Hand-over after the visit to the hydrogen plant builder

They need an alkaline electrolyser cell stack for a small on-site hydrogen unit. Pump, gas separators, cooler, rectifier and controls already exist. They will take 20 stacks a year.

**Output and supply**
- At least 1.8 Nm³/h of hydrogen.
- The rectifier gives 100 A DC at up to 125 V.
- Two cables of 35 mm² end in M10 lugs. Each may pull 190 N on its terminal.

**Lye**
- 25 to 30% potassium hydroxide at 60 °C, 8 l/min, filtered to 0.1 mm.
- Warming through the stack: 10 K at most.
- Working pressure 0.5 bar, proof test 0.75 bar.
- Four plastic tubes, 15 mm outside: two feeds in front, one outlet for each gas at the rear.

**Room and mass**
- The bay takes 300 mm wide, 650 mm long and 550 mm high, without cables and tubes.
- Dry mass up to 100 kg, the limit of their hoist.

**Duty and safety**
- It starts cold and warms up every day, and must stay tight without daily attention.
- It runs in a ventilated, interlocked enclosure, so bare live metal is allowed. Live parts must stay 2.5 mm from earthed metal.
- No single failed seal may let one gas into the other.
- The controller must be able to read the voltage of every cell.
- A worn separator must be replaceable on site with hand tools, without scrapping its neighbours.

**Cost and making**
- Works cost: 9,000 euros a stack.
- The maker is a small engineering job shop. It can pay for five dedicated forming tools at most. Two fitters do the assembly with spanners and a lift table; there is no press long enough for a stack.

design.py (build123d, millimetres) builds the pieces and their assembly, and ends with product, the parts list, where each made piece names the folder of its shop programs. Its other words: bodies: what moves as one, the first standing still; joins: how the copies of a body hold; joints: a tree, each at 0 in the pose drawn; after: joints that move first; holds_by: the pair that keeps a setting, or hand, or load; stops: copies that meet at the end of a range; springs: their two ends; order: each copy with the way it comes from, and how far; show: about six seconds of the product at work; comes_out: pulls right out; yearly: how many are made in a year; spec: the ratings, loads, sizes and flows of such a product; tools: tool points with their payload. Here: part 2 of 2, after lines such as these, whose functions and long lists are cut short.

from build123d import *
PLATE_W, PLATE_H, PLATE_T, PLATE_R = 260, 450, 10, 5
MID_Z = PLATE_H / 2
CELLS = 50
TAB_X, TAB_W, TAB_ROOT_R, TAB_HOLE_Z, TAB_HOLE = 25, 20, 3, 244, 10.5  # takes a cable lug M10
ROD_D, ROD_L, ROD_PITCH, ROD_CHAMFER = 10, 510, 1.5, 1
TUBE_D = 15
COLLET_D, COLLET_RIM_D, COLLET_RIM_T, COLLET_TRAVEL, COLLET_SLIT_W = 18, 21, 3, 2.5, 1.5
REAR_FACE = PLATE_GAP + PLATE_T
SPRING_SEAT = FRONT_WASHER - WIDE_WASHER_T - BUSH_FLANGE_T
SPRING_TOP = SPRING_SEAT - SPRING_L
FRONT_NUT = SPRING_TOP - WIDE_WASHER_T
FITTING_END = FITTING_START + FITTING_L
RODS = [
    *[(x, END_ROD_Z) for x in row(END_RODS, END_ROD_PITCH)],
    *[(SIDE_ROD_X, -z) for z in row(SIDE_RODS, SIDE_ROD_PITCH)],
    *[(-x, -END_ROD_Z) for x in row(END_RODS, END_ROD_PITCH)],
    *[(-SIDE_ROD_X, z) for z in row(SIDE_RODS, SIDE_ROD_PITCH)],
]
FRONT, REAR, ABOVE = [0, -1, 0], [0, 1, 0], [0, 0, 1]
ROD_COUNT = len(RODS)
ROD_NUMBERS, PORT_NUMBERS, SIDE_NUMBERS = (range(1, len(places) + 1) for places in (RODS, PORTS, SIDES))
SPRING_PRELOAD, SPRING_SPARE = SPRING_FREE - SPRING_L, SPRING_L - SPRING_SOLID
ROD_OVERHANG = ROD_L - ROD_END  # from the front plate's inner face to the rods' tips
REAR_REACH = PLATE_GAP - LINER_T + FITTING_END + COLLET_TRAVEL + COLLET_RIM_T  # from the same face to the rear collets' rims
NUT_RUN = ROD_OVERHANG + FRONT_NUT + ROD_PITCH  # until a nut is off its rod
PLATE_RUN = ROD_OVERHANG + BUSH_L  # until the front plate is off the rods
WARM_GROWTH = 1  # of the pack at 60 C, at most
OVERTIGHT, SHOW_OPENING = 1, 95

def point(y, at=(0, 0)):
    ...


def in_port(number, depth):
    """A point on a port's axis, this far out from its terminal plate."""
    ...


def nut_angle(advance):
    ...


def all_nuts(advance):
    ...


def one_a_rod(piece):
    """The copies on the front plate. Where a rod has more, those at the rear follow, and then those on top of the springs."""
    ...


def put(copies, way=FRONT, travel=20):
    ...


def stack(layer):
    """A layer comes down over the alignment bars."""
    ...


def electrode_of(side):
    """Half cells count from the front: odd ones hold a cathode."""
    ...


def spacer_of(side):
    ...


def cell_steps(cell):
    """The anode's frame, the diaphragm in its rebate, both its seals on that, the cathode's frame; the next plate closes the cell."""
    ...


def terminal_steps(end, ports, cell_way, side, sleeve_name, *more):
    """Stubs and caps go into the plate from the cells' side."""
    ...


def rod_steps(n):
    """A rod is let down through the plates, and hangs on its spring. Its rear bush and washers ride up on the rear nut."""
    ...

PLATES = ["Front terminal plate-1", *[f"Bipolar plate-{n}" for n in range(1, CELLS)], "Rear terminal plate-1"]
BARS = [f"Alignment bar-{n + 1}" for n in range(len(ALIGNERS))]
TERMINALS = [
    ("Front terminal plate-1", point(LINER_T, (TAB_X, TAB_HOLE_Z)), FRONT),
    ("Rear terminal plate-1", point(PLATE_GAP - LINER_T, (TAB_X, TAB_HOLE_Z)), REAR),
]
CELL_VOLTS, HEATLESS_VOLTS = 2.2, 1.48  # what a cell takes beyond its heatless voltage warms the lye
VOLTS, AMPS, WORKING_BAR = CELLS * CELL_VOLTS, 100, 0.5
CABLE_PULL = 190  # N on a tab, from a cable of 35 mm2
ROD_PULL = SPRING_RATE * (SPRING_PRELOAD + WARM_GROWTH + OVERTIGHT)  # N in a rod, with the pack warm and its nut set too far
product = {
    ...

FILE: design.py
    "bodies": {
        "frame": ["Rear end plate-1"],
        "front plate": ["End plate-1", *one_a_rod("Bush"), *one_a_rod("Wide washer"), *one_a_rod("Spring seat"), *one_a_rod("Die spring")],
        # A rear nut can run along the thread too, but is set once and goes with its rod
        **{f"rod {n}": [f"Tie rod-{n}", f"Nut-{ROD_COUNT + n}"] for n in ROD_NUMBERS},
        **{f"nut {n}": [f"Nut-{n}", f"Wide washer-{2 * ROD_COUNT + n}"] for n in ROD_NUMBERS},
        **{f"collet {n}": [f"Collet-{n}"] for n in PORT_NUMBERS},
    },
    "joins": [
        # Frames, diaphragms and seals are stacked dry, and come apart again when the clamp is opened
        # 20 spots in the troughs, each through both spacers and their plate between opposed tips;
        #   on the thick terminal plates by capacitor discharge
        *[[spacer_of(n), PLATES[n // 2], "weld"] for n in SIDE_NUMBERS],
        # A spot at each corner, over a copper blade slid under the spacer's free edge, holds an electrode for stacking
        *[[electrode_of(n), spacer_of(n), "weld"] for n in SIDE_NUMBERS],
        # The liners' holes are smaller than the bars and stubs, and grip them; the front liner slips along the bars as the pack is tightened
        *[[bar, liner, "press"] for bar in BARS for liner in ("Liner-1", "Liner-2")],
        *[[f"Port stub-{n}", f"Liner-{(n + 1) // 2}", "press"] for n in PORT_NUMBERS],
        *[[f"Manifold cap-{n}", plate, "press"] for plate, caps in ((PLATES[0], (1, 2)), (PLATES[-1], (3, 4))) for n in caps],
        ["Negative sleeve-1", "Front terminal plate-1", "press"],
        ["Positive sleeve-1", "Rear terminal plate-1", "press"],
    ],
    "joints": [
        # The warm pack pushes the front plate out against the springs; with the nuts off, it is drawn off the rods.
        {"name": "float", "type": "slide", "on": "frame", "moves": "front plate", "at": point(0, RODS[1]), "axis": FRONT,
         "range": [0, PLATE_RUN], "after": all_nuts(-NUT_RUN), "comes_out": True, "holds_by": "load"},
        # Its spring draws each rod forward onto its rear nut; with its front nut off, it pulls out at the rear.
        # A slack rod can also turn in its bushes
        *[{"name": f"draw {n}", "type": "slide", "on": "frame", "moves": f"rod {n}", "at": point(REAR_FACE, at), "axis": REAR,
           "range": [0, ROD_L], "after": {f"tighten {n}": nut_angle(-NUT_RUN)}, "comes_out": True,
           "holds_by": [f"Nut-{ROD_COUNT + n}", f"Washer-{n}"]} for n, at in enumerate(RODS, 1)],
        # A front nut runs on at the rod's tip, and can go until its spring is solid; the spring's load keeps it set.
        # It is set when its spring has the fitted length, at about 4 N m; more load goes into the frames, not into seals or diaphragms
        *[{"name": f"tighten {n}", "type": "screw", "on": f"rod {n}", "moves": f"nut {n}", "at": point(FRONT_NUT, at), "axis": REAR,
           "pitch": ROD_PITCH, "range": [nut_angle(-NUT_RUN), nut_angle(SPRING_SPARE)], "comes_out": True,
           "holds_by": [f"Wide washer-{2 * ROD_COUNT + n}", f"Die spring-{n}"]} for n, at in enumerate(RODS, 1)],
        *[{"name": f"release {n}", "type": "slide", "on": "frame", "moves": f"collet {n}", "at": in_port(n, FITTING_END),
           "axis": way, "range": [0, COLLET_TRAVEL], "holds_by": "hand"}
          for n, way in zip(PORT_NUMBERS, (REAR, REAR, FRONT, FRONT))],
    ],
    "stops": [
        {"joint": "float", "at": 0, "between": ["End plate-1", "Liner-1"]},
        *[{"joint": f"draw {n}", "at": 0, "between": [f"Nut-{ROD_COUNT + n}", f"Washer-{n}"]} for n in ROD_NUMBERS],
        *[{"joint": f"release {n}", "at": COLLET_TRAVEL, "between": [f"Collet-{n}", f"Fitting-{n}"]} for n in PORT_NUMBERS],
    ],
    "springs": [
        {"copy": f"Die spring-{n}", "from": ["front plate", point(SPRING_SEAT, at)], "to": [f"nut {n}", point(SPRING_TOP, at)]}
        for n, at in enumerate(RODS, 1)
    ],
    "order": [
        # It is built lying on its rear plate, tightened crosswise, and then stood up
        {"put": ["Rear end plate-1"]},
        put(BARS),
        stack("Liner-2"),
        *terminal_steps("Rear", (3, 4), FRONT, SIDE_NUMBERS[-1], "Positive sleeve-1"),
        put(["Manifold ring-3", "Manifold ring-4"]),
        *[step for cell in range(CELLS, 0, -1) for step in cell_steps(cell)],
        put(["Manifold ring-1", "Manifold ring-2"]),
        # The front liner goes on with its terminal plate, and holds the stubs in it
        *terminal_steps("Front", (1, 2), REAR, SIDE_NUMBERS[0], "Negative sleeve-1", put(["Liner-1"], FRONT, 60)),
        put(["End plate-1"], FRONT, 60),
        put(one_a_rod("Bush")),
        *[step for n in ROD_NUMBERS for step in rod_steps(n)],
        put(["Port seal-1", "Port seal-2"]),
        put(["Port seal-3", "Port seal-4"], REAR),
        *[put([f"Fitting-{n}", f"Collet-{n}"], FRONT, ROD_OVERHANG) for n in (1, 2)],
        *[put([f"Fitting-{n}", f"Collet-{n}"], REAR) for n in (3, 4)],
    ],
    "show": [
        {"move": all_nuts(-SPRING_PRELOAD), "seconds": 0.6},
        {"move": {**all_nuts(-SPRING_PRELOAD - SHOW_OPENING), "float": SHOW_OPENING}, "seconds": 1.6},
        {"move": {**all_nuts(-SPRING_PRELOAD), "float": 0}, "seconds": 1.6},
        {"move": all_nuts(0), "seconds": 0.6},
        {"move": {f"release {n}": COLLET_TRAVEL for n in PORT_NUMBERS}, "seconds": 0.4},
        {"move": {f"release {n}": 0 for n in PORT_NUMBERS}, "seconds": 0.4},
        {"move": {"float": WARM_GROWTH}, "seconds": 0.6},
        {"move": {"float": 0}, "seconds": 0.6},
    ],
    "spec": {
        "size": [PLATE_W, round(ROD_OVERHANG + REAR_REACH), MID_Z + TAB_HOLE_Z + TAB_W / 2],
        "grams": 86000,
        # Ratings
        "volts": VOLTS, "amps": AMPS, "hz": 0, "watts": VOLTS * AMPS, "watts_lost": round(CELLS * (CELL_VOLTS - HEATLESS_VOLTS) * AMPS),
        "ka": 1, "bil_kv": 1.5, "cooling": "circulating lye",
        "ip": "IP00",  # plate edges and tabs are bare: it runs inside the plant's enclosure
        # Isolated and drained, with its cables unbolted and its tubes released, it is lifted by four slings round the two
        # outer top rods, hard against the end plates: a rod would bend if slung at mid-span.
        "swap": {"pull": ABOVE, "grip": "Tie rod-1", "release": "release 1", "live": False, "tools": True},
        "loads": [
            *[{"in": f"Port stub-{n}", "bar": WORKING_BAR} for n in (1, 3)],
            {"joint": "draw 1", "newtons": ROD_PULL},
            {"joint": "float", "newtons": ROD_COUNT * ROD_PULL},
            *[{"on": plate, "newtons": CABLE_PULL, "way": way, "at": at} for plate, at, way in TERMINALS],
        ],
        "flows": [
            {"of": "potassium hydroxide lye", "bar": WORKING_BAR, "in": in_port(n, FITTING_END), "out": in_port(n + 2, FITTING_END)}
            for n in (1, 2)
        ],
        "mates": [
            *[[plate, "lug M10", at, way] for plate, at, way in TERMINALS],
            *[[f"Port stub-{n}", "G1/2"] for n in PORT_NUMBERS],
            *[[f"Collet-{n}", f"push-fit tube {TUBE_D}"] for n in PORT_NUMBERS],
        ],
    },
}
